We keep hearing from dealers and hire firms that they want a sorting grab with a rotator for 6 to 11 tonne excavators. It's for stone, logs, scrap and light demolition. They buy attachments from our catalogue and expect to hitch one up and go to work. I reckon on 120 a year. It has to hang from a symmetrical S50 quick coupler: 50 mm pins at 430.5 mm centres, 272 mm clear between the cheeks. The machine gives us two double-acting circuits, 250 bar at 42 L/min for the jaws and 210 bar at 20 L/min for turning, with the oil at up to 60 °C. No electrics.

It should carry 5,500 kg lying in the shut jaws, open to at least 1,300 mm, close in 2.5 seconds and bite with 20 kN at the tips. It must turn endlessly, with 1,100 Nm and at 220 degrees a second. If a hose bursts, the load stays gripped. Keep the grab under 550 kg and 1,300 mm tall at any jaw position, because small machines run out of lift and headroom. Operators will lean on one jaw to break out a stuck stone, work in rain and grit, and grease it when they remember. Whatever wears at the tips must come off with hand tools. Hire firms bend frames, so each grab ships with a spare one, painted and ready to build up.

I want it to cost us no more than €6,000 to build, spare frame included. We're an ordinary heavy engineering shop with machining, cutting, forming, welding and painting. The usual outside firms can do castings, forgings, mouldings, heat treatment, plating and hydraulics. Don't plan on tooling that 120 a year can't pay for.

**Design reasoning**

## What the jaws must do

5,500 kg is 54 kN, or 27 kN on each shut blade. The pivots are 600 mm apart and the edges 549 mm from them. The load on the seam therefore turns each jaw with 27 kN × 0.3 m = 8.1 kNm.

The harder case is the stuck stone. One jaw is blocked, and whatever ties the jaws together passes it the other jaw's effort too.

## One cylinder across the frame

| Choice | Taken | Alternative | Why it loses |
|---|---|---|---|
| Jaw drive | one cylinder floating between both jaws | two cylinders anchored to the frame | at a 65 mm lever each needs 20 × 0.459 / 0.065 = 141 kN before friction, so I would pay for nearly the same cylinder twice |
| Its position | lying across, just above the pivots | upright, with a crosshead | 473 mm between eyes instead of 215 mm of frame makes the grab about 1,400 mm tall |
| Timing | two diagonal links | gear segments | segments of 300 mm radius swing through 88°, so they would cut through the top plate or the belly |
| Rotation | direct vane motor | worm slewing drive | a self-locking worm cannot give way when a swung log hits something |

The bore follows from two limits. Shut, the cylinder's two levers add up to 131 mm, so the rated load asks 2 × 8.1 / 0.131 = 124 kN.

- An 80 mm bore gives 126 kN at 250 bar, with nothing left for friction.
- A 100 mm bore needs 1.77 L for the 225 mm stroke, which takes 2.53 s.
- A 90 mm bore gives 159 kN and closes in 2.05 s.

The tip force is 159 × 0.131 / 2 / 0.459 = 22.7 kN before friction. Extending closes the jaws, so the full bore does the gripping. A pilot-operated check valve on the barrel's closing port keeps the grip when a hose fails. Its relief opens at 280 bar, whatever the pressure in the hose behind it.

## When only one jaw meets the stone

The links run from above one pivot to below the other, 597 mm between pins. Their arms stay at about 38 mm or more, well away from a dead point. The worst place is wide open with the right jaw blocked. The left jaw's 159 kN × 75.3 mm then passes through its 38.0 mm arm as 315 kN, or 158 kN a link. That is 126 MPa in a 50 × 25 mm bar.

Cylinder and links push the right jaw outward together, which puts about 246 kN on each 40 mm main pin. Each pin is held on both sides of the frame's boss. Its bending is about 246,000 × 15.5 / 6,250 = 610 MPa, so the pins are tempered 42CrMo4.

The tines are separate plates, which lets soil fall through. Closing each jaw with a 10 mm shell of 512 × 450 mm would add about 18 kg a jaw and spend over half the mass margin. A welded carrier joins the four tips and holds a bolted blade, which six M16 screws release.

## Turning without end

The motor has eight vanes in a two-lobed track. Its displacement is 2 × 40 × [π(90² − 78.5²) − 8 × 11.5 × 7.95] = 428 cm³ a turn. At 210 bar that is 1,430 Nm. With 77 % left after friction, which is an estimate, it gives 1,100 Nm. Each land of the track spans 48°, more than the vanes' 45° pitch, so one vane always seals it.

The blocked jaw also tilts the rotator. About 47 kN at an edge hanging plumb, 0.8 m below the lower bearing, makes 38 kNm. Two tapered bearings, 32022 X and 33216, stand on either side of the motor with their load centres 195 mm apart. The upper one passes the hanging load straight to the head. The shaft's weakest place is the 86 mm octagon that the rotor drives: 38 × 136/195 = 26.5 kNm over 64 cm³ is 414 MPa.

Jaw oil crosses to the turning shaft through ring grooves in the head, between three rotary seals, and runs down two drillings to the flange.

## Pieces and how 120 a year makes them

| Family | Material | Process | What it asks of the shape |
|---|---|---|---|
| Frame, ears, bracket | S355, 10 to 25 mm | laser, one brake bend, weld | flat outlines; pivot bores cut after welding |
| Tines, tip carriers, blades, links | 450 HB, 15 to 25 mm | laser; preheated where welded | no folds |
| Bearing housing, head | ductile iron | turned from continuously cast tube | round outsides, so no patterns to pay for |
| Rotator shaft | 42CrMo4 | forged, turned, tempered, ground | about 120 kg of bar would give a 24 kg shaft |
| Stator ring, rotor | 42CrMo4 | turned, milled, ground | flat faces that can be ground |
| Vanes | tool steel | milled, hardened, ground | plain sides |
| Jaw pins, piston rod | 42CrMo4 | turned, hardened, ground | a relief for the wheel under each turned head |
| Bushes | phosphor bronze | turned, pressed | grease groove |
| Barrel; piston; gland | S355; C45; cast iron | turned | piston and gland grooves to suit catalogue seals |

Bearings, seals, valves, hoses and fasteners are bought. The vane springs are coiled to our drawing.

## Hoses, building and service

Four 3/8 inch hoses run in one wrap from the rotator to flat-face couplers in the bracket. Two more turn with the frame and loop over its shoulders to the cylinder. A 6 mm pipe beside the barrel opens the check valve.

The rotator is built as a unit with its twelve flange bolts already in place. It drops onto the empty frame, and the nuts go on from inside. The cylinder and links are pinned to the right jaw, fed through the frame and joined to the left jaw. The spare frame is the same weldment with its bushes pressed in.

The housing overhangs the flange bolts, so renewing one means stripping the rotator. That keeps the joint compact but stays open: the buyer has yet to say whether hire firms can live with it. If not, the flange must be tapped for screws from below.

## Check against the brief

| Target | Verdict |
|---|---|
| S50 coupler | met: 50 mm pins, 430.5 mm centres, 272 mm clear |
| 5,500 kg in shut jaws | cylinder needs 195 of 250 bar; local stress in tip carriers and bushes to be tested |
| Opening 1,300 mm | met: about 1,500 mm |
| Close in 2.5 s | met: 2.05 s at 42 L/min |
| 20 kN at the tips | to be tested; allows 12 % friction |
| 1,100 Nm | to be tested; no margin |
| 220°/s | to be tested at light load, where it allows 4.3 L/min of leakage; missed at full torque with hot oil |
| Endless turning | met: no end stop, and the jaw oil crosses in ring grooves |
| Grip after hose burst | valve sits on the barrel; to be tested |
| Height 1,300 mm | met: 1,142 mm with an edge plumb under its pivot |
| Mass 550 kg | estimated at 485 kg, 65 kg under; to be weighed |
| Tips changed with hand tools | met: six screws a blade, with a 10 mm key and a 24 mm spanner |
| Two circuits, no electrics | met: four hoses, no wiring; the buyer must still tell us which couplers the machines carry and how far the hoses must reach |
| Leaning on one jaw | about 610 MPa in the main pins at 250 bar and 683 MPa when the relief opens, under their yield of 750 MPa; fatigue of the pins and of the shaft's notched octagon still to be worked out; to be tested, also against the open stop |
| Rain, grit, late greasing | to be tested; each bronze bush has its own nipple |
| Spare frame | met: same weldment, painted, bushes in |
| €6,000 | not costed; served by one cylinder, laser-cut plate and no casting patterns; needs quotes and shop hours for the whole grab and its spare frame, and any forging die spread over 120 a year |

Weak spots:

- **Hot oil.** I estimate a leak of 13 L/min at 210 bar and 60 °C. The remaining 7 L/min turns the grab at about 98°/s. End play of 0.035 mm must be held by grinding. It must be ground tighter still, and so must the vanes' 0.05 mm of play in their slots, until the leak is 4.3 L/min or less; a bench test has to find both gaps, and show 1,100 Nm at 220°/s behind the relief valve's restrictors and that hot oil doesn't seize a cold motor.
- **Forced jaw.** If the machine pushed a blocked jaw against a relief set at 330 bar, loads would rise by a third. The main pins would then reach about 800 MPa and could bend, and the bracket's bolted joint could start to open. Leaning on a jaw is everyday work, so the holding valve's relief opens at 280 bar whatever the pressure in the hose behind it: 610 × 280/250 = 683 MPa stays under the pins' yield of 750 MPa. The jaws then give at 280/195 = 1.4 times the rated load, so they, the pins, the rotator's shaft and the bracket's joint must be tested at that setting, with the jaw lever held and let go, and under the machine's full push against the open stop, where the relief can't help. With the lever let go, the rod's side takes up only (90² − 50²)/90² = 69 % of the oil that the relief passes, so the test must also show that the machine's valve lets the rest away.
- **Pinched loads.** A narrow block held only between the edges also pushes the jaws open with its weight, which leaves 20 × 0.459 / (0.459 + 0.5 × 0.3) = 15 kN on each side. It slips at about 2 × 15 kN × 0.5 = 15 kN, or 1,500 kg. Pinched loads need a lower rating of their own on the grab's plate. That need is missed: slip tests with wet stone and steel have to set the figure.
- **Vane motor.** The rotor's webs have little estimated fatigue margin, so they must last through pressure cycling at 210 bar before release, or be made thicker. The vanes keep under 1 mm of wall beside their spring pockets, so the first hardened lot needs a crack check.

The model that follows has neither the pinch rating nor the tighter motor yet. Both hold up its release: the pinch rating because people could be hurt, the tighter motor because the brief asks for 220°/s with 1,100 Nm.

design.py (build123d, millimetres) builds the pieces and their assembly, and ends with product, the parts list, where each made piece names the folder of its shop programs. Its other words: bodies: what moves as one, the first standing still; joins: how the copies of a body hold; joints: a tree, each at 0 in the pose drawn; stops: copies that meet at the end of a range; loops: pins that close a linkage; followers: pushed along until they touch; springs: their two ends; cables: drawn only; order: each copy with the way it comes from, and how far; show: about six seconds of the product at work; stands: false if it is held, hung or bolted down; mounted: what a wall, door or bench holds; beside: lies by the product; part_of: the larger machine; yearly: how many are made in a year; spec: the ratings, loads, sizes and flows of such a product; drives: what moves each axis; tools: tool points with their payload. Part 1 of 3:

FILE: design.py
"""Excavator sorting grab with a vane rotator and an S50 bracket, and its spare frame."""
from math import acos, atan2, cos, degrees, dist, radians, sin, tan

from build123d import *


def polar(r, angle):
    return r * cos(radians(angle)), r * sin(radians(angle))


def ring_of(r, count, first=0):
    return [polar(r, first + 360 * k / count) for k in range(count)]


# ---------------------------------------------------------------- layout
PIVOT_X, PIVOT_Z = 300, 420
FRAME_TOP = 215                        # above the pivots
SLEW = 15
WELD_GAP = 0.15
SPARE_AT, SPARE_TURN = (-1280, 25), -8

# Threads: major diameter, pitch, tap drill
M6, M8, M12, M16 = (6, 1, 5), (8, 1.25, 6.8), (12, 1.75, 10.2), (16, 2, 14)
M10_FINE, M18_FINE, M20_FINE, M30_FINE = (10, 1, 9), (18, 1.5, 16.5), (20, 1.5, 18.5), (30, 2, 28)
G18, G38 = (9.73, 0.907, 8.8), (16.66, 1.337, 15.25)
M6_CLEAR, M8_CLEAR, M12_CLEAR, M16_CLEAR = 6.6, 9, 13.5, 18
PORT_TAP, PORT_DRILL, PORT_FACE, OIL_D = 14, 18, 26, 8   # G3/8 ports to ISO 1179
GREASE_D, NIPPLE_TAP = 4, 7
LOCK_WASHER_T, VALVE_WASHER_T, BANJO_SEAL_T = 3.4, 2.5, 2

# ---------------------------------------------------------------- frame
FRAME_HALF, SIDE_T = 182, 12           # half the width between the sides
TOP_HALF, TOP_T = 137, 25
BELLY_HALF, BELLY_T, BELLY_Z, BELLY_BEND, BELLY_R = 195, 10, -66, 7, 25
BOSS_D, BOSS_L, BOSS_Y, BOSS_BORE = 86, 68, 164, 50
SHIM = (41, 70, 3.7)                   # a pack 1 to 7 thick, picked to centre each jaw with 0.3 of float a side
SADDLE_X = 280
SIDE_HOLE_D, SIDE_HOLE_PITCH, SIDE_HOLE_Z = 16, 102, 140
SIDE_CORNERS = [(BELLY_HALF, -83, 30), (SADDLE_X, -52, 0), (SADDLE_X, 48, 0), (250, 52, 50), (195, 105, 100), (TOP_HALF, FRAME_TOP - 10, 0)]
SIDE_ARCH = (0, -71, 200)
DOUBLER_CORNERS = [(SADDLE_X, -48, 0), (SADDLE_X, 45, 0), (128, 38, 24), (128, -14, 24)]

# ---------------------------------------------------------------- jaws, drawn about the right pivot
TINE_T, TINE_PITCH = 20, 164
INNER_Y, OUTER_Y = (TINE_PITCH - TINE_T) / 2, (3 * TINE_PITCH - TINE_T) / 2   # the faces toward the middle
EAR_Y = 140
JAW_W = 2 * (OUTER_Y + TINE_T)
TUBE_AT, TUBE_END_D, TUBE_BORE, TUBE_OUT = (105, 35), 80, 48, 10
TUBE_D = 100                           # between the outer tines, which stand against its shoulders
TUBE_HOLE = TUBE_D + 2 * WELD_GAP
MAIN_D, PIN_D, PIN_PLAY = 40, 40, 0.08
# The right jaw's upper lever takes the cylinder's base and both links on one long pin, so that the links never come near a dead point
UPPER_AT = polar(69.3, 138)
CYL_AT, LOWER_AT = polar(97, 118), polar(70, -56)   # the left jaw's levers for the rod and for the links
ACCESS_D = 44
FLAG_ANGLE, FLAG_L, FLAG_T, FLAG_R = 57, 62, 10, (28, 18)
EDGE_AT, BLADE_LEAN = (353, -PIVOT_Z), 14
BLADE_L, BLADE_T, BLADE_LAND, BLADE_BEVEL = 180, 20, 10, 25
BLADE_BOLT_S, BLADE_BOLT_PITCH, SINK_D = 122, 72, 36
BLADE_BOLTS = [(k * TINE_PITCH + e * BLADE_BOLT_PITCH / 2, BLADE_BOLT_S) for k in (-1, 0, 1) for e in (-1, 1)]
CARRIER_T, CARRIER_FROM, TINE_END = 15, 45, 70
LEVER_BOSS_D, LEVER_BOSS_L = 64, 34
STOP_L, STOP_W, STOP_T = 26, 10, 8     # keeps a pin's head from turning


def on_blade(s, inward):
    """A point s up the blade from its edge, and so far in from its outer face."""
    lean = radians(BLADE_LEAN)
    return EDGE_AT[0] + s * sin(lean) - inward * cos(lean), EDGE_AT[1] + s * cos(lean) + inward * sin(lean)


TINE_BODY = [(225, -98, 170), (326, -222, 140), (*on_blade(TINE_END, 44), 0), (*on_blade(TINE_END, BLADE_T), 0),
             (*on_blade(245, BLADE_T), 180), (338, -36, 250)]
# The outer tine's head is eased where the boring bar and the long pin pass it
OUTER_HEAD = [(112, 102, 110), (-8, 62, 70), (-58, 6, 50), (-63, -94, 60)]
INNER_HEAD = [(130, 116, 110), (-78, 132, 44), (-104, 22, 44), (-20, -96, 60), (70, -102, 200)]
EAR_TAIL = [(204, 18, 60), (136, 120, 60)]
RIGHT_EAR, LEFT_EAR = [(-102, 84, 42), (-70, -44, 50), (110, -58, 80)], [(-52, 38, 46), (-52, -44, 50), (44, -112, 42)]

# ---------------------------------------------------------------- pins, bushes and links
PRESS, BUSH_CLOSING = 0.08, 0.06       # a bush's bore closes to its nominal size as it is pressed in
MAIN_PIN_L = OUTER_Y + TINE_T + FLAG_T - EAR_Y
MAIN_PIN_GREASE = OUTER_Y + TINE_T + FLAG_T - BOSS_Y - BOSS_L / 2
HEAD_D, HEAD_FLAT, HEAD_T, PIN_END_PLAY = 48, 21, 8, 2.5
PIN_THREAD, PIN_THREAD_L, PIN_WASHER_T, PIN_NUT_T = (30, 1.5), 15, 3, 10.5
HEAD_RELIEF = (-3, 3, PIN_D - 1)         # the grinding wheel runs out in it
# lengths between head and shoulder
LONG_PIN_L, CYL_PIN_L, LINK_PIN_L = (span + PIN_END_PLAY for span in (2 * (EAR_Y + TINE_T), 2 * (INNER_Y + TINE_T), EAR_Y + TINE_T - INNER_Y))
SLEEVE_D, SLEEVE_L, SLEEVE_BORE, SLEEVE_NIPPLE = 72, 46, 48, 50   # the nipple stands so many degrees off the link's line
LINK_Y = (INNER_Y + TINE_T + EAR_Y) / 2
LINK_W, LINK_T = 50, 25
UPPER_PIN, ROD_PIN, LOWER_PIN = (PIVOT_X + UPPER_AT[0], UPPER_AT[1]), (-PIVOT_X - CYL_AT[0], CYL_AT[1]), (-PIVOT_X - LOWER_AT[0], LOWER_AT[1])
LINK_L = dist(UPPER_PIN, LOWER_PIN)    # the blades' edges meet level
LINK_SLOPE = degrees(atan2(UPPER_PIN[1] - LOWER_PIN[1], UPPER_PIN[0] - LOWER_PIN[0]))
EYE_R, EYE_W, EYE_BORE = 36, 70, 48
# bore, outside, length
MAIN_BUSH, LINK_BUSH, EYE_BUSH = (MAIN_D, BOSS_BORE, BOSS_L), (PIN_D, SLEEVE_BORE, SLEEVE_L), (PIN_D, EYE_BORE, 33)
BUSH_GROOVE = (3, 1)
EYE_NIPPLE = (EYE_W - EYE_BUSH[2]) / 2

# ---------------------------------------------------------------- cylinder 90/50, measured from its base eye
CYL_L = dist(UPPER_PIN, ROD_PIN)
BORE_D, BARREL_D, ROD_D, BARREL_BEVEL = 90, 105, 50, 6
BASE_T, BASE_SPIGOT, ANVIL = 16, 3, (62, 80, 41)   # the piston lands on a ring of the base: bore, outside, height
BARREL_FROM, BARREL_L = EYE_R + BASE_T, 342
GLAND_THREAD, GLAND_PITCH, GLAND_THREAD_L = 95, 2, 21
CYL_PORTS, PORT_BOSS_D, PORT_BOSS_H, PORT_SEAT = [(22, (0, 1, 0)), (298, (1, 0, 0))], 30, 16, 50   # the cap's port on top, the rod's in front
SPIGOT_D, SPIGOT_L, ROD_BAR, STUD_L, ROD_RELIEF_W = 31, 62, 290, 34, 5
ROD_EYE_NECK, SET_SCREW_AT, SET_SCREW_L = 66, 48, 20
PISTON_D, PISTON_L, PISTON_RECESS = 89.4, 40, (64, 14)
PISTON_AT = CYL_L - ROD_EYE_NECK - ROD_BAR - PISTON_L
OPEN_TRAVEL, SHUT_TRAVEL = round(PISTON_AT - EYE_R - ANVIL[2], 1), 193.7
# grooves: from, width, diameter of the floor
GUIDE_GROOVES, PISTON_GROOVE = [(3, 9.7, 87), (27.3, 9.7, 87)], (16.8, 6.4, 75)
GLAND_NOSE, GLAND_BODY, GLAND_FLANGE = 6, 40, 10   # the piston stays 6 short of the nose as new blades meet
GLAND_L = GLAND_NOSE + GLAND_BODY + GLAND_FLANGE
BACKUP_T = 1.4                         # a back-up ring lies behind the gland's O-ring
GLAND_ORING, ROD_SEAL_GROOVE = (10, 4 + BACKUP_T, 85.2), (34, 8.5, 60)
WIPER_GROOVE, WIPER_MOUTH = (49, 5, 58), 55.5      # housing to ISO 6195, type A
GLAND_HOLES, GLAND_HOLE_D, GLAND_HOLE_DEPTH = ring_of(41, 4, 45), 6, 6

# ---------------------------------------------------------------- rotator, measured up from the frame's top
ROTATOR_D, NECK_D = 274, 196
HOUSING_Z, BODY_Z, STATOR_Z, HEAD_Z, ROTATOR_H = 30, 62, 102, 142, 220
COLLAR_D, COLLAR_Z = 220, 45           # above the flange's bolts a collar stiffens the housing, so that the motor's face stays flat under pressure
FLANGE_D, FLANGE_T, FLANGE_FLAT, FLANGE_BOLT_R = 270, 28, 122, 118
FLANGE_BOLTS = [polar(FLANGE_BOLT_R, side * angle) for side in (1, -1) for angle in range(30, 151, 24)]
FLANGE_BOLT_L = 80                     # through the top plate to nuts under it, so that the rotator goes on as a finished unit
PILOT_D, PILOT_L = 100, 6
# The motor lies between the bearings, whose load centres are 195 apart: they bear a tilting moment of 73 kNm at rest, and the upper one
# hands the hanging load straight to the head. Bore, outside, width and cup width of 32022 X and 33216
LOWER, UPPER, LOWER_Z, UPPER_Z = (110, 170, 38, 29), (80, 140, 46, 35), 38, 199
CONE_FIT, CUP_FIT, CAGE_ROOM = 0.02, 0.03, (9, 7)   # m5 and N7; a cup's shoulder is so wide, and so high over the cage
HUB_D, SHAFT_SEAL_GROOVE, SHOULDER_D, SEAT_FILLET = 169.5, (31, 4.2, 159), 126, 2.5   # the seal's lip points outward, and lets spent grease out
LAND_D, STEM_D, STEM_AF, JOURNAL_D, SHAFT_FILLET = 100, 90.5, 86, 85, 2
SEAL_GAP, SEAL_DEPTH, SEAL_W, MOTOR_SEAL_Z = 0.15, 5.5, 4.2, 91   # only the seals touch the shaft; housings to ISO 7425-2
NUT_Z, NUT_T, NUT_PITCH, TAB_T, KEYWAY = UPPER_Z + UPPER[2], 15, 2, 1.75, (10, 36.3)   # for KM 16 and MB 16
SHAFT_TOP, CAP_TOP = 262, 267          # the cap stays 70 under the coupler pins' centres
GALLERY_Y, FLANGE_PORT_Z, FLANGE_OIL_D, FLANGE_OIL_L = 11.5, 14, 10, 117
VALVE_SCREW_Y, VALVE_TAP, VALVE_DRILL = 24.5, 15, 19
PLUG_TAP, HOUSING_NIPPLE, GREASE_WAY = 12, (75, 82), (6, 63)   # the nipple's direction and height, and its way in above the lower bearing
LIP_D, LIP_H, LIP_PLAY = 262, 5, 0.06  # housing and head each centre the stator in a lip, H7/g6
CLAMP_R, CLAMP_L, CLAMP_SINK = 116, 110, (26, 38)   # the screws stand close round the O-rings, and keep the motor's faces shut under pressure
CLAMP_CLEAR, CLAMP_TAP, CLAMP_DRILL = 17.5, 34, 38
CLAMP_BOLTS, DOWELS, DOWEL_D, DOWEL_L = ring_of(CLAMP_R, 12), [polar(CLAMP_R, 15)], 10, 60
FACE_GROOVE = (103.5, 4, 2.3)          # for an O-ring 204 x 3: radius, width, depth
STATOR_T = HEAD_Z - STATOR_Z
# Eight vanes stand in opposite pairs, and each land of the track is wider than their pitch, so that one always seals it
ROTOR_R, CAM_MINOR, CAM_R, CAM_LAND, CAM_BLEND = 78, 78.5, 90, 24, 45
VANES, VANE_PHASE, SLOT_W, END_PLAY = 8, 37.5, 8, 0.035
KEYHOLE_R, KEYHOLE_D = 62, 12          # each slot ends in a reamed hole, which leaves the web without a notch and cradles the springs
CHANNEL, NOTCH_ANGLE, NOTCH_W = (97, 6, 6), 46.5, 60   # ring channels and their ways into the ramps
MOTOR_PORT_SEAT, MOTOR_PORT_X, MOTOR_PORT_L = 131, 25, 41
MOTOR_RISER_Y = -(CHANNEL[0] ** 2 - MOTOR_PORT_X ** 2) ** 0.5
HUB_RECESS, HUB_CORNER = (118, 2), 8.5   # the recesses join the slots' keyholes
VANE_T, VANE_H, VANE_W, NOSE_R = SLOT_W - 0.05, 20.5, STATOR_T - END_PLAY, 8
POCKET_COUNT, POCKET_D, POCKET_L, POCKET_PITCH = 3, 6, 16.5, 12   # a spring stands in each
SPRING_D, SPRING_WIRE, SPRING_COILS, SPRING_FREE = 5.5, 0.5, 23, 45.5
# A check valve over each ramp leads the higher pressure under the vanes; the springs only start the motor
FEED_ANGLES, FEED_R, FEED_OUT_R, FEED_Z, FEED_D, FEED_OUT_D, FEED_VALVE_L, FEED_TAP = (45, 135, 225, 315), 82, 55, 18, 7, 6, 11.2, 10
HEAD_T_ALL = ROTATOR_H - HEAD_Z
BOSS_TOP_D, BOSS_TOP = 168, NUT_Z - HEAD_Z   # the bracket's pilot
SWIVEL_SEALS, SWIVEL_W, SWIVEL_D = (5, 23, 41), 8, 92
HEAD_PORTS, HEAD_PORT_SEAT, HEAD_OIL_D, HEAD_OIL_L = [(-105, 16), (-75, 34)], 134, 8, 90   # direction and height of the opening and the closing line
BRACKET_BOLTS, BRACKET_TAP, BRACKET_DRILL = ring_of(108, 12, 15), 26, 32
CAP_FLANGE_T, CAP_D, CAP_BORE, CAP_WALL, CAP_SPIGOT, CAP_NIPPLE_Z = 5, 136, 118, 4, (135, 3), 13
CAP_NIPPLE, CAP_RELIEF = (-90, CAP_NIPPLE_Z), (90, CAP_NIPPLE_Z)   # opposite the nipple a relief fitting lets out spent grease, and oil that passes the swivel
CAP_SCREWS, CAP_TAP, CAP_DRILL = ring_of(77, 4, 45), 13, 16

# ---------------------------------------------------------------- bracket: S50 symmetrical quick coupler
BASE_W, BASE_L, BRACKET_T, CHEEK_T = 400, 530, 20, 25
S50_PIN_D, S50_CENTRES, S50_WIDTH = 50, 430.5, 272
S50_PIN_Z, S50_PIN_OUT = 97, 10        # the pins are welded outside the cheeks only
CHEEK_HALF = S50_CENTRES / 2 + 41
CHEEK_CORNERS = [(CHEEK_HALF, 0, 0), (CHEEK_HALF, 138, 39), (190, 138, 35), (158, 82, 30), (48, 82, 20), (28, 102, 16)]
COUPLER_AF, COUPLERS = 27, [(x, 170) for x in (-10, 30, 70, 110)]   # the hoses' ends are laid in the bracket until it is hitched

UP = (Align.CENTER, Align.CENTER, Align.MIN)


# ================================================================ sketches and features that pieces share
def outline(corners):
    """A plate's outline through corners (x, y, radius)."""
    with BuildSketch() as plan:
        Polygon(*[c[:2] for c in corners], align=None)
        for x, y, r in corners:
            if r:
                fillet(plan.vertices().sort_by_distance((x, y, 0))[0], r)
    return plan.sketch


def both_sides(corners):
    return corners + [(-x, y, r) for x, y, r in reversed(corners)]


def chamfered(corners):
    """The points of a profile (r, z); a third number is the chamfer at that corner, a fourth the radius of its fillet."""
    points = []
    for before, here, after in zip(corners[-1:] + corners, corners, corners[1:] + corners[:1]):
        if len(here) != 3:
            points.append(here[:2])
            continue
        for other in (before, after):
            share = here[2] / dist(here[:2], other[:2])
            points.append((here[0] + share * (other[0] - here[0]), here[1] + share * (other[1] - here[1])))
    return points


def section(corners):
    """Half the section of a round piece, to revolve about z."""
    radii = {c[:2]: c[3] for c in corners if len(c) == 4}
    return Plane.XZ * outline([(*point, radii.get(point, 0)) for point in chamfered(corners)])


def sleeve_profile(bore, outside, length, chamfer=1):
    return [(bore / 2, 0, chamfer), (outside / 2, 0, chamfer), (outside / 2, length, chamfer), (bore / 2, length, chamfer)]


def holes(places, d, length, z=0):
    """Holes along +z from the height z."""
    with Locations(*[(x, y, z) for x, y in places]):
        Cylinder(d / 2, length, align=UP, mode=Mode.SUBTRACT)


def drilling(at, way, *steps):
    """A stepped hole from a point along a direction; each step is (diameter, depth)."""
    with Locations(Plane(origin=at, z_dir=way)):
        for d, depth in steps:
            Cylinder(d / 2, depth, align=UP, mode=Mode.SUBTRACT)


def drill_point(at, way, d):
    """The cone that a twist drill leaves at the end of its hole."""
    with Locations(Plane(origin=at, z_dir=way)):
        Cone(d / 2, 0, d / 2 / tan(radians(59)), align=UP, mode=Mode.SUBTRACT)


def groove(z, width, d_a, d_b):
    """A ring-shaped groove between two diameters."""
    revolve(section([(d_a / 2, z), (d_b / 2, z), (d_b / 2, z + width), (d_a / 2, z + width)]), Axis.Z, mode=Mode.SUBTRACT)


def relief(z, width, floor):
    """A relief groove with a round floor."""
    with BuildSketch(Plane.XZ) as cut:
        with Locations((floor / 2 + width, z + width / 2)):
            SlotOverall(2 * width, width)
    revolve(cut.sketch, Axis.Z, mode=Mode.SUBTRACT)


def radial(r, angle, z):
    """A point on a rim, and the direction from it to the axis."""
    return (*polar(r, angle), z), (*polar(-1, angle), 0)


def face_groove(size, z, way=-1):
    r, width, depth = size
    groove(min(z, z + way * depth), depth, 2 * r - width, 2 * r + width)


def hexagon(across_flats, z, height, mode=Mode.ADD):
    with BuildSketch(Plane.XY.offset(z)) as plan:
        RegularPolygon(across_flats / 2, 6, major_radius=False)
    extrude(plan.sketch, height, mode=mode)


def turned(profile):
    with BuildPart() as piece:
        revolve(section(profile), Axis.Z)
    return piece.part


def plate(plan, t):
    extrude(plan, t, dir=(0, 0, 1))


# ================================================================ frame
def make_frame_side():
    with BuildPart() as side:
        plate(outline([SIDE_ARCH] + both_sides(SIDE_CORNERS)), SIDE_T)
        holes([(-PIVOT_X, 0), (PIVOT_X, 0)], BOSS_D + 2 * WELD_GAP, SIDE_T)
        holes([(k * SIDE_HOLE_PITCH, SIDE_HOLE_Z) for k in (-1, 0, 1)], SIDE_HOLE_D, SIDE_T)
    return side.part


def make_doubler():
    with BuildPart() as doubler:
        plate(outline(DOUBLER_CORNERS), SIDE_T)
        holes([(PIVOT_X, 0)], BOSS_D + 2 * WELD_GAP, SIDE_T)
    return doubler.part


def make_top_plate():
    with BuildPart() as top:
        Box(2 * TOP_HALF, 2 * FRAME_HALF, TOP_T, align=UP)
        holes([(0, 0)], PILOT_D, TOP_T)
        holes(FLANGE_BOLTS, M16_CLEAR, TOP_T)
    return top.part


def make_belly_plate():
    tip, lift = polar(BELLY_HALF, BELLY_BEND), polar(BELLY_T, 90 + BELLY_BEND)
    crease = -BELLY_T * tan(radians(BELLY_BEND / 2))
    with BuildPart() as belly:
        edge = outline([(-BELLY_HALF, 0, 0), (0, 0, BELLY_R + BELLY_T), (*tip, 0), (tip[0] + lift[0], tip[1] + lift[1], 0),
                        (crease, BELLY_T, BELLY_R), (-BELLY_HALF, BELLY_T, 0)])
        extrude(Plane.XZ * edge, FRAME_HALF, both=True)
    return belly.part


def welded_sleeve_profile(bore, outside, length):
    return sleeve_profile(bore, outside, length, 1.2)


BOSS_PROFILE = welded_sleeve_profile(BOSS_BORE, BOSS_D, BOSS_L)


def make_frame_boss():
    with BuildPart() as boss:
        revolve(section(BOSS_PROFILE), Axis.Z)
    return boss.part


# ================================================================ jaws
def make_outer_tine():
    with BuildPart() as tine:
        plate(outline(TINE_BODY + OUTER_HEAD), TINE_T)
        holes([TUBE_AT], TUBE_END_D + 2 * WELD_GAP, TINE_T)
        holes([(0, 0)], MAIN_D, TINE_T)
        holes([LOWER_AT], ACCESS_D, TINE_T)
        holes([polar(FLAG_L, FLAG_ANGLE)], M12[0], TINE_T)
    return tine.part


def jaw_plate(corners, pins):
    with BuildPart() as piece:
        plate(outline(corners), TINE_T)
        holes([TUBE_AT], TUBE_HOLE, TINE_T)
        holes(pins, PIN_D, TINE_T)
    return piece.part


RIGHT_TINE_PINS, LEFT_TINE_PINS = [UPPER_AT], [CYL_AT, LOWER_AT]
RIGHT_EAR_PINS, LEFT_EAR_PINS = [(0, 0), UPPER_AT], [(0, 0), LOWER_AT]


def make_right_inner_tine():
    return jaw_plate(TINE_BODY + INNER_HEAD, RIGHT_TINE_PINS)


def make_left_inner_tine():
    return jaw_plate(TINE_BODY + INNER_HEAD, LEFT_TINE_PINS)


def make_right_pivot_ear():
    return jaw_plate(RIGHT_EAR + EAR_TAIL, RIGHT_EAR_PINS)


def make_left_pivot_ear():
    return jaw_plate(LEFT_EAR + EAR_TAIL, LEFT_EAR_PINS)


TUBE_HALF = JAW_W / 2 + TUBE_OUT
TUBE_PROFILE = [(TUBE_BORE / 2, -TUBE_HALF, 1), (TUBE_END_D / 2, -TUBE_HALF, 1), (TUBE_END_D / 2, -OUTER_Y), (TUBE_D / 2, -OUTER_Y, 1),
                (TUBE_D / 2, OUTER_Y, 1), (TUBE_END_D / 2, OUTER_Y), (TUBE_END_D / 2, TUBE_HALF, 1), (TUBE_BORE / 2, TUBE_HALF, 1)]


def make_cross_tube():
    with BuildPart() as tube:
        revolve(section(TUBE_PROFILE), Axis.Z)
    return tube.part


LEVER_BOSS_PROFILE = welded_sleeve_profile(PIN_D, LEVER_BOSS_D, LEVER_BOSS_L)


def make_lever_boss():
    with BuildPart() as boss:
        revolve(section(LEVER_BOSS_PROFILE), Axis.Z)
    return boss.part


def make_pin_stop():
    with BuildPart() as stop:
        with BuildSketch():
            RectangleRounded(STOP_W, STOP_L, 1.5)
        extrude(amount=STOP_T)
    return stop.part


def make_tip_carrier():
    with BuildPart() as carrier:
        with BuildSketch():
            with Locations((0, CARRIER_FROM)):
                Rectangle(JAW_W, BLADE_L - CARRIER_FROM, align=(Align.CENTER, Align.MIN))
            with Locations((0, TINE_END - WELD_GAP)), GridLocations(TINE_PITCH, 0, 4, 1):
                Rectangle(TINE_T + 2 * WELD_GAP, BLADE_L, align=(Align.CENTER, Align.MIN), mode=Mode.SUBTRACT)
        extrude(amount=CARRIER_T)
        holes(BLADE_BOLTS, M16_CLEAR, CARRIER_T)
    return carrier.part


def make_blade():
    rise = BLADE_T - BLADE_LAND
    with BuildPart() as blade:
        with BuildSketch(Plane.YZ):
            Polygon((rise / tan(radians(BLADE_BEVEL)), 0), (BLADE_L, 0), (BLADE_L, BLADE_T), (0, BLADE_T), (0, rise), align=None)
        extrude(amount=JAW_W / 2, both=True)
        with Locations(*[(x, y, BLADE_T) for x, y in BLADE_BOLTS]):
            CounterSinkHole(M16_CLEAR / 2, SINK_D / 2, BLADE_T, 90)
    return blade.part


# ================================================================ pins, bushes and links
MAIN_PIN_PROFILE = [(0, 0), ((MAIN_D - PIN_PLAY) / 2, 0, 2), ((MAIN_D - PIN_PLAY) / 2, MAIN_PIN_L, 2), (0, MAIN_PIN_L)]


def make_main_pin():
    with BuildPart() as pin:
        revolve(section(MAIN_PIN_PROFILE), Axis.Z)
        drilling((0, 0, MAIN_PIN_L), (0, 0, -1), (M10_FINE[0], NIPPLE_TAP + 2), (M10_FINE[2], MAIN_PIN_GREASE + GREASE_D))
        drilling((MAIN_D / 2, 0, MAIN_PIN_L - MAIN_PIN_GREASE), (-1, 0, 0), (GREASE_D, MAIN_D / 2))
    return pin.part


def make_pin_flag():
    big, small = FLAG_R
    angle = degrees(acos((big - small) / FLAG_L))
    (bx, by), (sx, sy) = polar(big, angle), polar(small, angle)
    with BuildPart() as flag:
        with BuildSketch():
            with BuildLine():
                ThreePointArc((bx, by), (-big, 0), (bx, -by))
                Line((bx, -by), (FLAG_L + sx, -sy))
                ThreePointArc((FLAG_L + sx, -sy), (FLAG_L + small, 0), (FLAG_L + sx, sy))
                Line((FLAG_L + sx, sy), (bx, by))
            make_face()
        extrude(amount=FLAG_T, dir=(0, 0, 1))
        holes([(0, 0)], MAIN_D + WELD_GAP, FLAG_T)
        holes([(FLAG_L, 0)], M12_CLEAR, FLAG_T)
    return flag.part


def pin_relief(length):
    """The thread's relief behind the shoulder: from, width, diameter of the floor."""
    return -length - PIN_WASHER_T, PIN_WASHER_T, PIN_THREAD[0] - 2.4


def headed_pin_profile(length):
    tip, r, end = -length - PIN_THREAD_L, (PIN_D - PIN_PLAY) / 2, PIN_THREAD[0] / 2
    return [(0, tip), (end, tip, 1.2), (end, -length), (r, -length, 0.6), (r, 0), (HEAD_D / 2, 0), (HEAD_D / 2, HEAD_T, 1.5), (0, HEAD_T)]


def headed_pin(length):
    with BuildPart() as pin:
        revolve(section(headed_pin_profile(length)), Axis.Z)
        relief(*pin_relief(length))
        relief(*HEAD_RELIEF)
        with PolarLocations(HEAD_FLAT, 2):
            Box(HEAD_D, HEAD_D, HEAD_T, align=(Align.MIN, Align.CENTER, Align.MIN), mode=Mode.SUBTRACT)
    return pin.part


def make_long_pin():
    return headed_pin(LONG_PIN_L)


def make_cylinder_pin():
    return headed_pin(CYL_PIN_L)


def make_link_pin():
    return headed_pin(LINK_PIN_L)


def bush_profile(size):
    return sleeve_profile(size[0] + BUSH_CLOSING, size[1] + PRESS, size[2], 0.8)


def bush_groove(size):
    return (size[2] - BUSH_GROOVE[0]) / 2, BUSH_GROOVE[0], size[0] + 2 * BUSH_GROOVE[1]


def bush(size, fed_from_outside):
    z, width, floor = bush_groove(size)
    with BuildPart() as piece:
        revolve(section(bush_profile(size)), Axis.Z)
        groove(z, width, size[0], floor)
        if fed_from_outside:
            drilling((0, 0, size[2] / 2), (0, 1, 0), (GREASE_D, size[1]))
    return piece.part


def make_main_bush():
    return bush(MAIN_BUSH, False)


def make_link_bush():
    return bush(LINK_BUSH, True)


def make_eye_bush():
    return bush(EYE_BUSH, True)


def make_link_bar():
    with BuildPart() as bar:
        Box(LINK_L - SLEEVE_D / 2, LINK_W, LINK_T, align=UP)
        holes([(-LINK_L / 2, 0), (LINK_L / 2, 0)], SLEEVE_D + 2 * WELD_GAP, LINK_T)
    return bar.part


SLEEVE_PROFILE = welded_sleeve_profile(SLEEVE_BORE, SLEEVE_D, SLEEVE_L)


def make_link_sleeve():
    with BuildPart() as sleeve:
        revolve(section(SLEEVE_PROFILE), Axis.Z)
        drilling((0, 0, SLEEVE_L / 2), (0, 1, 0), (M10_FINE[0], SLEEVE_D))
    return sleeve.part


# ================================================================ cylinder
def eye_outline(neck):
    with BuildSketch() as plan:
        with BuildLine():
            Polyline((0, EYE_R), (-neck, EYE_R), (-neck, -EYE_R), (0, -EYE_R))
            ThreePointArc((0, -EYE_R), (EYE_R, 0), (0, EYE_R))
        make_face()
    return plan.sketch


def eye_bore():
    revolve(section([(0, -EYE_W / 2), (EYE_BORE / 2 + 1, -EYE_W / 2), (EYE_BORE / 2, 1 - EYE_W / 2), (EYE_BORE / 2, EYE_W / 2 - 1), (EYE_BORE / 2 + 1, EYE_W / 2), (0, EYE_W / 2)]),
            Axis.Z, mode=Mode.SUBTRACT)
    for z in (-EYE_NIPPLE, EYE_NIPPLE):
        drilling((0, EYE_R, z), (0, -1, 0), (M10_FINE[0], NIPPLE_TAP), (M10_FINE[2], EYE_R))


def make_cylinder_eye():
    with BuildPart() as eye:
        extrude(eye_outline(EYE_R), EYE_W / 2, both=True)
        eye_bore()
    return eye.part


STUD_TAP = STUD_L + 3.5


def make_rod_eye():
    with BuildPart() as eye:
        extrude(eye_outline(ROD_EYE_NECK), EYE_W / 2, both=True)
        eye_bore()
        drilling((-ROD_EYE_NECK, 0, 0), (1, 0, 0), (M30_FINE[0], STUD_TAP), (M30_FINE[2], ROD_EYE_NECK))
        drilling((-SET_SCREW_AT, EYE_R, 0), (0, -1, 0), (M8[0], EYE_R))
    return eye.part


BASE_PROFILE = [(0, 0), (BARREL_D / 2, 0, 1), (BARREL_D / 2, BASE_T, BARREL_BEVEL), (BORE_D / 2 - 0.05, BASE_T), (BORE_D / 2 - 0.05, BASE_T + BASE_SPIGOT, 0.5),
                (ANVIL[1] / 2, BASE_T + BASE_SPIGOT), (ANVIL[1] / 2, ANVIL[2], 0.5), (ANVIL[0] / 2, ANVIL[2], 0.5), (ANVIL[0] / 2, BASE_T), (0, BASE_T)]


def make_cylinder_base():
    with BuildPart() as base:
        revolve(section(BASE_PROFILE), Axis.Z)
    return base.part


BARREL_RELIEF = (BARREL_L - GLAND_THREAD_L - 5, 5, GLAND_THREAD + 0.5)
BARREL_PROFILE = [(BORE_D / 2, 0, 0.6), (BARREL_D / 2, 0, BARREL_BEVEL), (BARREL_D / 2, BARREL_L, 1), (GLAND_THREAD / 2, BARREL_L, 0.5), (GLAND_THREAD / 2, BARREL_RELIEF[0]),
                  (BORE_D / 2 + 1, BARREL_RELIEF[0]), (BORE_D / 2, BARREL_RELIEF[0] - 3)]
PORT_SEATS = [((PORT_SEAT * out[0], PORT_SEAT * out[1], z), out) for z, out in CYL_PORTS]


def make_barrel():
    with BuildPart() as barrel:
        revolve(section(BARREL_PROFILE), Axis.Z)
        groove(*BARREL_RELIEF[:2], GLAND_THREAD, BARREL_RELIEF[2])
        for seat, out in PORT_SEATS:
            drilling(seat, out, (PORT_BOSS_D + 2 * WELD_GAP, 5))
            drilling((0, 0, seat[2]), out, (OIL_D, BARREL_D))
    return barrel.part


PORT_BOSS_PROFILE = [(G38[0] / 2, 0), (PORT_BOSS_D / 2, 0, 0.5), (PORT_BOSS_D / 2, PORT_BOSS_H, 1), (G38[0] / 2, PORT_BOSS_H)]


def make_port_boss():
    with BuildPart() as boss:
        revolve(section(PORT_BOSS_PROFILE), Axis.Z)
    return boss.part


ROD_SHOULDER, ROD_L, ROD_THREAD_L = SPIGOT_L + ROD_BAR, SPIGOT_L + ROD_BAR + STUD_L, SPIGOT_L - PISTON_L + PISTON_RECESS[1] - 1
ROD_RELIEFS = [(z, ROD_RELIEF_W, M30_FINE[0] - 3) for z in (ROD_THREAD_L, ROD_SHOULDER)]
ROD_PROFILE = [(0, 0), (M30_FINE[0] / 2, 0, 1.5), (M30_FINE[0] / 2, ROD_THREAD_L + ROD_RELIEF_W), (SPIGOT_D / 2 - 0.02, ROD_THREAD_L + ROD_RELIEF_W + 1.5),
               (SPIGOT_D / 2 - 0.02, SPIGOT_L, 0, 0.8), (ROD_D / 2 - 0.04, SPIGOT_L, 1.5), (ROD_D / 2 - 0.04, ROD_SHOULDER, 1.5),
               (M30_FINE[0] / 2, ROD_SHOULDER), (M30_FINE[0] / 2, ROD_L, 1.5), (0, ROD_L)]


def make_piston_rod():
    with BuildPart() as rod:
        revolve(section(ROD_PROFILE), Axis.Z)
        for size in ROD_RELIEFS:
            relief(*size)
    return rod.part


PISTON_ORING = (SPIGOT_D / 2 + 2, 3.3)   # radius and depth of its counterbore
PISTON_PROFILE = [(PISTON_RECESS[0] / 2, 0, 0.5), (PISTON_D / 2, 0, 1), (PISTON_D / 2, PISTON_L, 1), (PISTON_ORING[0], PISTON_L, 0.3), (PISTON_ORING[0], PISTON_L - PISTON_ORING[1]),
                  (SPIGOT_D / 2, PISTON_L - PISTON_ORING[1]), (SPIGOT_D / 2, PISTON_RECESS[1]), (PISTON_RECESS[0] / 2, PISTON_RECESS[1])]


def make_piston():
    with BuildPart() as piston:
        revolve(section(PISTON_PROFILE), Axis.Z)
        for size in (*GUIDE_GROOVES, PISTON_GROOVE):
            groove(*size, PISTON_D)
    return piston.part


GLAND_SEAT, GLAND_NOSE_D = GLAND_NOSE + GLAND_BODY, 72
GLAND_RELIEF = (GLAND_SEAT - 4, 4, GLAND_THREAD - 3)
GLAND_PROFILE = [(ROD_D / 2, 0, 1), (GLAND_NOSE_D / 2, 0, 1), (GLAND_NOSE_D / 2, GLAND_NOSE), (BORE_D / 2 - 0.04, GLAND_NOSE, 1), (BORE_D / 2 - 0.04, GLAND_SEAT - GLAND_THREAD_L),
                 (GLAND_THREAD / 2, GLAND_SEAT - GLAND_THREAD_L, 1.5), (GLAND_THREAD / 2, GLAND_SEAT), (BARREL_D / 2, GLAND_SEAT), (BARREL_D / 2, GLAND_L, 1.5),
                 (WIPER_MOUTH / 2, GLAND_L, 0.5), (WIPER_MOUTH / 2, WIPER_GROOVE[0]), (ROD_D / 2, WIPER_GROOVE[0])]


def make_gland():
    with BuildPart() as gland:
        revolve(section(GLAND_PROFILE), Axis.Z)
        groove(*GLAND_ORING, BORE_D)
        groove(*GLAND_RELIEF, GLAND_THREAD)
        for z, width, floor in (ROD_SEAL_GROOVE, WIPER_GROOVE):
            groove(z, width, ROD_D, floor)
        holes(GLAND_HOLES, GLAND_HOLE_D, GLAND_HOLE_DEPTH, GLAND_L - GLAND_HOLE_DEPTH)
    return gland.part


# ================================================================ rotator
LOWER_SEAT, UPPER_SEAT, LAND, JOURNAL = (LOWER[0] + CONE_FIT) / 2, (UPPER[0] + CONE_FIT) / 2, LAND_D / 2 - 0.01, JOURNAL_D / 2 - 0.01
CUP_Z, STEM_Z, STEM_TOP, JOURNAL_TOP = LOWER_Z + LOWER[2], STATOR_Z - SHAFT_FILLET, HEAD_Z - 3, UPPER_Z - 3
SHAFT_RELIEF, KEYWAY_Z = (NUT_Z - 6, 5, UPPER[0] - 3), NUT_Z - 2
SEAL_RAMP = (1, 3)                     # leads the swivel's seals on: depth, length
SHAFT_PROFILE = [(0, -PILOT_L), (PILOT_D / 2 - 0.05, -PILOT_L, 1), (PILOT_D / 2 - 0.05, 0), (FLANGE_D / 2, 0, 1), (FLANGE_D / 2, FLANGE_T, 1.5),
                 (HUB_D / 2, FLANGE_T, 0, SHAFT_FILLET), (HUB_D / 2, LOWER_Z - 1, 0.5), (SHOULDER_D / 2, LOWER_Z - 1), (SHOULDER_D / 2, LOWER_Z, 0.5),
                 (LOWER_SEAT, LOWER_Z, 0, SEAT_FILLET), (LOWER_SEAT, CUP_Z, 1.5), (LAND, CUP_Z, 0, SHAFT_FILLET), (LAND, STEM_Z, 1.5),
                 (STEM_D / 2, STEM_Z, 0, SHAFT_FILLET), (STEM_D / 2, STEM_TOP, 0.5), (JOURNAL, STEM_TOP, 0, SHAFT_FILLET), (JOURNAL, JOURNAL_TOP - SEAL_RAMP[1]),
                 (JOURNAL - SEAL_RAMP[0], JOURNAL_TOP), (UPPER_SEAT, JOURNAL_TOP, 0, 1), (UPPER_SEAT, SHAFT_RELIEF[0] + 2), (UPPER[0] / 2, SHAFT_RELIEF[0] + 3),
                 (UPPER[0] / 2, SHAFT_TOP, 1.5), (0, SHAFT_TOP)]
GALLERY_D = M18_FINE[2]
GALLERIES = [(side, HEAD_Z + z) for side, (_, z) in zip((-1, 1), HEAD_PORTS)]   # the opening line in front, the closing line behind
STEM_FLAT = STEM_AF / 2 - 0.03


def make_rotator_shaft():
    with BuildPart() as shaft:
        revolve(section(SHAFT_PROFILE), Axis.Z)
        relief(*SHAFT_RELIEF)
        groove(*SHAFT_SEAL_GROOVE, HUB_D)
        for angle in VANE_ANGLES:
            with BuildSketch(Plane((0, 0, STATOR_Z), x_dir=(*polar(1, angle), 0), z_dir=(*polar(1, angle - 90), 0))):
                with Locations((STEM_FLAT, 0)):
                    RectangleRounded(10, STATOR_T + SHAFT_FILLET, SHAFT_FILLET, align=Align.MIN)
            extrude(amount=STEM_AF / 4, both=True, mode=Mode.SUBTRACT)
        with BuildSketch(Plane.YZ.offset(KEYWAY[1])):
            SlotCenterPoint((0, SHAFT_TOP), (0, KEYWAY_Z), KEYWAY[0])
        extrude(amount=KEYWAY[0], mode=Mode.SUBTRACT)
        with Locations((FLANGE_FLAT + 10, 0, 0), (-FLANGE_FLAT - 10, 0, 0)):
            Box(20, FLANGE_D, FLANGE_T, align=UP, mode=Mode.SUBTRACT)
        holes(FLANGE_BOLTS, M16_CLEAR, FLANGE_T)
        # each jaw line runs from its groove in the swivel down to the shock valve, and is plugged from below
        for side, z in GALLERIES:
            drilling((0, side * GALLERY_Y, -PILOT_L), (0, 0, 1), (M18_FINE[0], PLUG_TAP), (GALLERY_D, z + 2 * PILOT_L))
            drilling((0, side * JOURNAL_D / 2, z), (0, -side, 0), (OIL_D, JOURNAL_D / 2 - GALLERY_Y))
            drilling((FLANGE_FLAT, side * GALLERY_Y, FLANGE_PORT_Z), (-1, 0, 0), (FLANGE_OIL_D, FLANGE_OIL_L))
            drilling((FLANGE_FLAT, side * VALVE_SCREW_Y, FLANGE_PORT_Z), (-1, 0, 0), (M8[0], VALVE_TAP), (M8[2], VALVE_DRILL))
        drilling((-FLANGE_FLAT, GALLERY_Y, FLANGE_PORT_Z), (1, 0, 0), (G38[0], PORT_TAP), (G38[2], PORT_DRILL), (FLANGE_OIL_D, FLANGE_OIL_L))
    return shaft.part


LOWER_CUP, UPPER_CUP = (LOWER[1] - CUP_FIT) / 2, (UPPER[1] - CUP_FIT) / 2
HOUSING_BORE, HEAD_BORE = LAND_D + 2 * SEAL_GAP, JOURNAL_D + 2 * SEAL_GAP
MOTOR_SEAL_GROOVE = (MOTOR_SEAL_Z, SEAL_W, LAND_D + 2 * SEAL_DEPTH)
HOUSING_PROFILE = [(LOWER_CUP, HOUSING_Z, 1.5), (NECK_D / 2, HOUSING_Z, 2), (NECK_D / 2, COLLAR_Z, 0, 4), (COLLAR_D / 2, COLLAR_Z, 2),
                   (COLLAR_D / 2, BODY_Z, 0, 0.8), (ROTATOR_D / 2, BODY_Z, 6), (ROTATOR_D / 2, STATOR_Z + LIP_H, 1),
                   (LIP_D / 2, STATOR_Z + LIP_H, 0.8), (LIP_D / 2, STATOR_Z), (HOUSING_BORE / 2, STATOR_Z, 0.5), (HOUSING_BORE / 2, CUP_Z + CAGE_ROOM[1], 0.5),
                   (LOWER[1] / 2 - CAGE_ROOM[0], CUP_Z + CAGE_ROOM[1]), (LOWER[1] / 2 - CAGE_ROOM[0], CUP_Z), (LOWER_CUP, CUP_Z)]
DOWEL_DEPTH = (DOWEL_L - STATOR_T) / 2 + 1


def make_bearing_housing():
    with BuildPart() as housing:
        revolve(section(HOUSING_PROFILE), Axis.Z)
        groove(*MOTOR_SEAL_GROOVE, HOUSING_BORE)
        face_groove(FACE_GROOVE, STATOR_Z)
        for x, y in CLAMP_BOLTS:
            drilling((x, y, STATOR_Z), (0, 0, -1), (M16[0], CLAMP_TAP), (M16[2], CLAMP_DRILL))
        holes(DOWELS, DOWEL_D, DOWEL_DEPTH, STATOR_Z - DOWEL_DEPTH)
        drilling(*radial(ROTATOR_D / 2, *HOUSING_NIPPLE), (M10_FINE[0], NIPPLE_TAP), (M10_FINE[2], NIPPLE_TAP + 3), GREASE_WAY)
        drill_point(*radial(ROTATOR_D / 2 - GREASE_WAY[1], *HOUSING_NIPPLE), GREASE_WAY[0])
    return housing.part


def cam_track():
    """The two-lobed track: a land close to the rotor at front and back, straight ramps, and a long arc at each side."""
    ramp_end = CAM_LAND + degrees(acos(CAM_MINOR / CAM_R))
    with BuildSketch() as track:
        with BuildLine():
            for turn in (90, 270):
                RadiusArc(polar(CAM_MINOR, turn - CAM_LAND), polar(CAM_MINOR, turn + CAM_LAND), -CAM_MINOR)
                RadiusArc(polar(CAM_R, turn + ramp_end), polar(CAM_R, turn + 180 - ramp_end), -CAM_R)
                for side in (-1, 1):
                    Line(polar(CAM_MINOR, turn + side * CAM_LAND), polar(CAM_R, turn + side * ramp_end))
        make_face()
        fillet([v for v in track.vertices() if Vector(v).length > CAM_R - 0.1], CAM_BLEND)
    return track.sketch


# each face's channel: its height, the way into the ring, the side of its port, and the ramps that it feeds
STATOR_FACES = [(STATOR_T, -1, 1, (-90 + NOTCH_ANGLE, 90 + NOTCH_ANGLE)), (0, 1, -1, (-90 - NOTCH_ANGLE, 90 - NOTCH_ANGLE))]
STATOR_SPIGOT, STATOR_STEP, STATOR_BORE = (LIP_D - LIP_PLAY) / 2, LIP_H + 0.5, 150
STATOR_PROFILE = [(STATOR_BORE / 2, 0), (STATOR_SPIGOT, 0, 0.8), (STATOR_SPIGOT, STATOR_STEP), (ROTATOR_D / 2, STATOR_STEP, 1), (ROTATOR_D / 2, STATOR_T - STATOR_STEP, 1),
                  (STATOR_SPIGOT, STATOR_T - STATOR_STEP), (STATOR_SPIGOT, STATOR_T, 0.8), (STATOR_BORE / 2, STATOR_T)]
NOTCH_FROM, NOTCH_TO, NOTCH_R = ROTOR_R - 12, CHANNEL[0] - 1, 4.5


def make_stator_ring():
    with BuildPart() as stator:
        revolve(section(STATOR_PROFILE), Axis.Z)
        extrude(cam_track(), STATOR_T, dir=(0, 0, 1), mode=Mode.SUBTRACT)
        holes(CLAMP_BOLTS, CLAMP_CLEAR, STATOR_T)
        holes(DOWELS, DOWEL_D, STATOR_T)
        for z, way, side, ramps in STATOR_FACES:
            face_groove(CHANNEL, z, way)
            with BuildSketch(Plane.XY.offset(z)):
                with PolarLocations((NOTCH_FROM + NOTCH_TO) / 2, 2, ramps[0]):
                    RectangleRounded(NOTCH_TO - NOTCH_FROM, NOTCH_W, NOTCH_R)
            extrude(amount=way * CHANNEL[2], mode=Mode.SUBTRACT)
            seat = (side * MOTOR_PORT_X, -MOTOR_PORT_SEAT, STATOR_T / 2)
            drilling((seat[0], MOTOR_RISER_Y, z), (0, 0, way), (OIL_D - 1, STATOR_T / 2))
            drilling(seat, (0, -1, 0), (PORT_FACE, 10))
            drilling(seat, (0, 1, 0), (G38[0], PORT_TAP), (G38[2], PORT_DRILL), (OIL_D, MOTOR_PORT_L))
    return stator.part


VANE_ANGLES = [VANE_PHASE + 360 * k / VANES for k in range(VANES)]
KEYHOLES = ring_of(KEYHOLE_R, VANES, VANE_PHASE)
POCKETS = [VANE_W / 2 + (k - (POCKET_COUNT - 1) / 2) * POCKET_PITCH for k in range(POCKET_COUNT)]
SPRING_SEAT_R = KEYHOLE_R - (KEYHOLE_D ** 2 - SPRING_D ** 2) ** 0.5 / 2
ROTOR_BORE = STEM_AF - 6

ROTOR_PROFILE = [(ROTOR_BORE / 2, HUB_RECESS[1]), (HUB_RECESS[0] / 2, HUB_RECESS[1]), (HUB_RECESS[0] / 2, 0, 0.2), (ROTOR_R, 0, 0.5), (ROTOR_R, VANE_W, 0.5),
                 (HUB_RECESS[0] / 2, VANE_W, 0.2), (HUB_RECESS[0] / 2, VANE_W - HUB_RECESS[1]), (ROTOR_BORE / 2, VANE_W - HUB_RECESS[1])]


def octagon(flat, corner=0):
    """Its flats face the vanes."""
    return outline([(*polar(flat / cos(radians(180 / VANES)), angle + 180 / VANES), corner) for angle in VANE_ANGLES])


def make_rotor():
    with BuildPart() as rotor:
        revolve(section(ROTOR_PROFILE), Axis.Z)
        extrude(octagon(STEM_AF / 2, HUB_CORNER), VANE_W, dir=(0, 0, 1), mode=Mode.SUBTRACT)
        holes(KEYHOLES, KEYHOLE_D, VANE_W)
        with PolarLocations(KEYHOLE_R, VANES, VANE_PHASE):
            Box(ROTOR_R, SLOT_W, VANE_W, align=(Align.MIN, Align.CENTER, Align.MIN), mode=Mode.SUBTRACT)
    return rotor.part


def make_vane():
    edge = VANE_H - NOSE_R + (NOSE_R ** 2 - VANE_T ** 2 / 4) ** 0.5
    with BuildPart() as vane:
        with BuildSketch():
            with BuildLine():
                Polyline((edge, VANE_T / 2), (0, VANE_T / 2), (0, -VANE_T / 2), (edge, -VANE_T / 2))
                ThreePointArc((edge, -VANE_T / 2), (VANE_H, 0), (edge, VANE_T / 2))
            make_face()
        extrude(amount=VANE_W, dir=(0, 0, 1))
        for z in POCKETS:
            drilling((0, 0, z), (1, 0, 0), (POCKET_D, POCKET_L))
    return vane.part


VANES_OUT = [k for k, angle in enumerate(VANE_ANGLES) if abs((angle - SLEW) % 180 - 90) > CAM_LAND]
VANES_IN = [k for k in range(VANES) if k not in VANES_OUT]
VANE_ROOTS = [(CAM_R if k in VANES_OUT else CAM_MINOR) - VANE_H for k in range(VANES)]
SPRING_OUT, SPRING_IN = (r - VANE_H + POCKET_L - SPRING_SEAT_R for r in (CAM_R, CAM_MINOR))


def make_vane_spring():
    return turned(sleeve_profile(SPRING_D - 2 * SPRING_WIRE, SPRING_D, SPRING_OUT, 0.1))


def make_pressed_vane_spring():
    return turned(sleeve_profile(SPRING_D - 2 * SPRING_WIRE, SPRING_D, SPRING_IN, 0.1))


HEAD_CUP_Z = UPPER_Z - HEAD_Z
HEAD_PROFILE = [(HEAD_BORE / 2, 0, 1), (LIP_D / 2, 0), (LIP_D / 2, -LIP_H, 0.8), (ROTATOR_D / 2, -LIP_H, 1), (ROTATOR_D / 2, HEAD_T_ALL, 1), (BOSS_TOP_D / 2, HEAD_T_ALL),
                (BOSS_TOP_D / 2, BOSS_TOP, 1), (UPPER_CUP, BOSS_TOP, 1), (UPPER_CUP, HEAD_CUP_Z), (UPPER[1] / 2 - CAGE_ROOM[0], HEAD_CUP_Z),
                (UPPER[1] / 2 - CAGE_ROOM[0], HEAD_CUP_Z - CAGE_ROOM[1]), (HEAD_BORE / 2, HEAD_CUP_Z - CAGE_ROOM[1], 0.5)]
SWIVEL_SEAL_GROOVES = [(z, SEAL_W, JOURNAL_D + 2 * SEAL_DEPTH) for z in SWIVEL_SEALS]
SWIVEL_GROOVES = [(z - SWIVEL_W / 2, SWIVEL_W, SWIVEL_D) for _, z in HEAD_PORTS]
FEED_VALVES, FEED_OUTLETS = ([polar(r, angle) for angle in FEED_ANGLES] for r in (FEED_R, FEED_OUT_R))
FEED_L = (ROTATOR_D + FEED_OUT_D + 1) / 2 - FEED_OUT_R


def make_rotator_head():
    with BuildPart() as head:
        revolve(section(HEAD_PROFILE), Axis.Z)
        for size in SWIVEL_SEAL_GROOVES + SWIVEL_GROOVES:
            groove(*size, HEAD_BORE)
        face_groove(FACE_GROOVE, 0, 1)
        holes(DOWELS, DOWEL_D, DOWEL_DEPTH + 1)
        for x, y in CLAMP_BOLTS:
            drilling((x, y, HEAD_T_ALL), (0, 0, -1), CLAMP_SINK, (CLAMP_CLEAR, HEAD_T_ALL))
        for x, y in BRACKET_BOLTS:
            drilling((x, y, HEAD_T_ALL), (0, 0, -1), (M16[0], BRACKET_TAP), (M16[2], BRACKET_DRILL))
        for x, y in CAP_SCREWS:
            drilling((x, y, BOSS_TOP), (0, 0, -1), (M6[0], CAP_TAP), (M6[2], CAP_DRILL))
        for angle, z in HEAD_PORTS:
            seat, inward = radial(HEAD_PORT_SEAT, angle, z)
            drilling(seat, -Vector(inward), (PORT_FACE, 5))
            drilling(seat, inward, (G38[0], PORT_TAP), (G38[2], PORT_DRILL), (HEAD_OIL_D, HEAD_OIL_L))
        for angle, valve in zip(FEED_ANGLES, FEED_VALVES):
            drilling((*valve, 0), (0, 0, 1), (G38[0], PORT_TAP), (G38[2], FEED_Z))
            drilling(*radial(ROTATOR_D / 2, angle, FEED_Z), (G18[0], FEED_TAP), (G18[2], FEED_TAP + 3), (FEED_D, FEED_L))
            drill_point(*radial(ROTATOR_D / 2 - FEED_L, angle, FEED_Z), FEED_D)
        holes(FEED_OUTLETS, FEED_OUT_D, FEED_Z)
    return head.part


CAP_H = CAP_TOP - NUT_Z
CAP_PROFILE = [(0, CAP_H - CAP_WALL), (CAP_BORE / 2, CAP_H - CAP_WALL), (CAP_BORE / 2, 1), (CAP_SPIGOT[0] / 2, 1), (CAP_SPIGOT[0] / 2, -CAP_SPIGOT[1], 0.3),
               (UPPER_CUP - 0.05, -CAP_SPIGOT[1], 0.8), (UPPER_CUP - 0.05, 0), (BOSS_TOP_D / 2 - 0.5, 0), (BOSS_TOP_D / 2 - 0.5, CAP_FLANGE_T, 1),
               (CAP_D / 2, CAP_FLANGE_T, 0, 2), (CAP_D / 2, CAP_H, 2), (0, CAP_H)]


def make_rotator_cap():
    with BuildPart() as cap:
        revolve(section(CAP_PROFILE), Axis.Z)
        holes(CAP_SCREWS, M6_CLEAR, CAP_FLANGE_T)
        for place in (CAP_NIPPLE, CAP_RELIEF):
            drilling(*radial(CAP_D / 2, *place), (M10_FINE[0], NIPPLE_TAP), (M10_FINE[2], CAP_D / 4))
    return cap.part


# ================================================================ bracket
def make_bracket_base():
    with BuildPart() as base:
        with BuildSketch():
            RectangleRounded(BASE_W, BASE_L, 10)
        extrude(amount=BRACKET_T)
        holes([(0, 0)], BOSS_TOP_D + 0.5, BRACKET_T)
        holes(BRACKET_BOLTS, M16_CLEAR, BRACKET_T)
    return base.part


S50_PINS = [(side * S50_CENTRES / 2, S50_PIN_Z) for side in (-1, 1)]


def make_bracket_cheek():
    with BuildPart() as cheek:
        plate(outline(both_sides(CHEEK_CORNERS)), CHEEK_T)
        holes(S50_PINS, S50_PIN_D + 2 * WELD_GAP, CHEEK_T)
    return cheek.part


S50_PIN_HALF = S50_WIDTH / 2 + CHEEK_T + S50_PIN_OUT
S50_PIN_PROFILE = [(0, -S50_PIN_HALF), (S50_PIN_D / 2, -S50_PIN_HALF, 1.5), (S50_PIN_D / 2, S50_PIN_HALF, 1.5), (0, S50_PIN_HALF)]   # drawn bar, 50 f8


def make_coupler_pin():
    with BuildPart() as pin:
        revolve(section(S50_PIN_PROFILE), Axis.Z)
    return pin.part


# ================================================================ bought parts
def make_hex_bolt(d, length, across_flats, head):
    with BuildPart() as bolt:
        revolve(section([(0, -length), (d / 2, -length, 0.6), (d / 2, 0), (0, 0)]), Axis.Z)
        hexagon(across_flats, 0, head)
        crown = across_flats / 2
        revolve(section([(crown, head), (crown + 4, head - 2.3), (crown + 4, head)]), Axis.Z, mode=Mode.SUBTRACT)
    return bolt.part


def make_cap_screw(d, length, head_d, key):
    with BuildPart() as screw:
        revolve(section([(0, -length), (d / 2, -length, 0.6), (d / 2, 0), (head_d / 2, 0), (head_d / 2, d, d / 10), (0, d)]), Axis.Z)
        hexagon(key, 0.45 * d, d, Mode.SUBTRACT)
    return screw.part


BLADE_SCREW_L, BLADE_SCREW_HEAD = 60, 33.6


def make_blade_screw():
    with BuildPart() as screw:
        revolve(section([(0, -BLADE_SCREW_L), (8, -BLADE_SCREW_L, 0.6), (8, 8 - BLADE_SCREW_HEAD / 2), (BLADE_SCREW_HEAD / 2, 0), (0, 0)]), Axis.Z)
        hexagon(10, -5, 5, Mode.SUBTRACT)
    return screw.part


def make_hex_nut(d, across_flats, height):
    crown = across_flats / 2
    with BuildPart() as nut:
        hexagon(across_flats, 0, height)
        for z, into in ((0, 2.3), (height, -2.3)):
            revolve(section([(crown, z), (crown + 4, z + into), (crown + 4, z)]), Axis.Z, mode=Mode.SUBTRACT)
        holes([(0, 0)], d, height)
    return nut.part


def make_nyloc(d, across_flats, hex_h, height):
    with BuildPart() as nut:
        hexagon(across_flats, 0, hex_h)
        revolve(section([(0, hex_h), (0.47 * across_flats, hex_h), (0.47 * across_flats, height, 1.7), (0, height)]), Axis.Z)
        holes([(0, 0)], d, height)
    return nut.part


def make_ring(bore, outside, height):
    return turned([(bore / 2, 0), (outside / 2, 0), (outside / 2, height), (bore / 2, height)])


def make_shaft_nut(d, outside, height, slot):
    with BuildPart() as nut:
        revolve(section([(d / 2, 0), (outside / 2, 0, 1), (outside / 2, height, 2), (d / 2, height)]), Axis.Z)
        with PolarLocations(outside / 2, 4):
            Box(slot, slot, height, align=UP, mode=Mode.SUBTRACT)
    return nut.part


def make_set_screw(d, length, key):
    with BuildPart() as screw:
        revolve(section([(0, -length), (d / 2, -length, 0.6), (d / 2, 0), (0, 0)]), Axis.Z)
        hexagon(key, -d, d, Mode.SUBTRACT)
    return screw.part
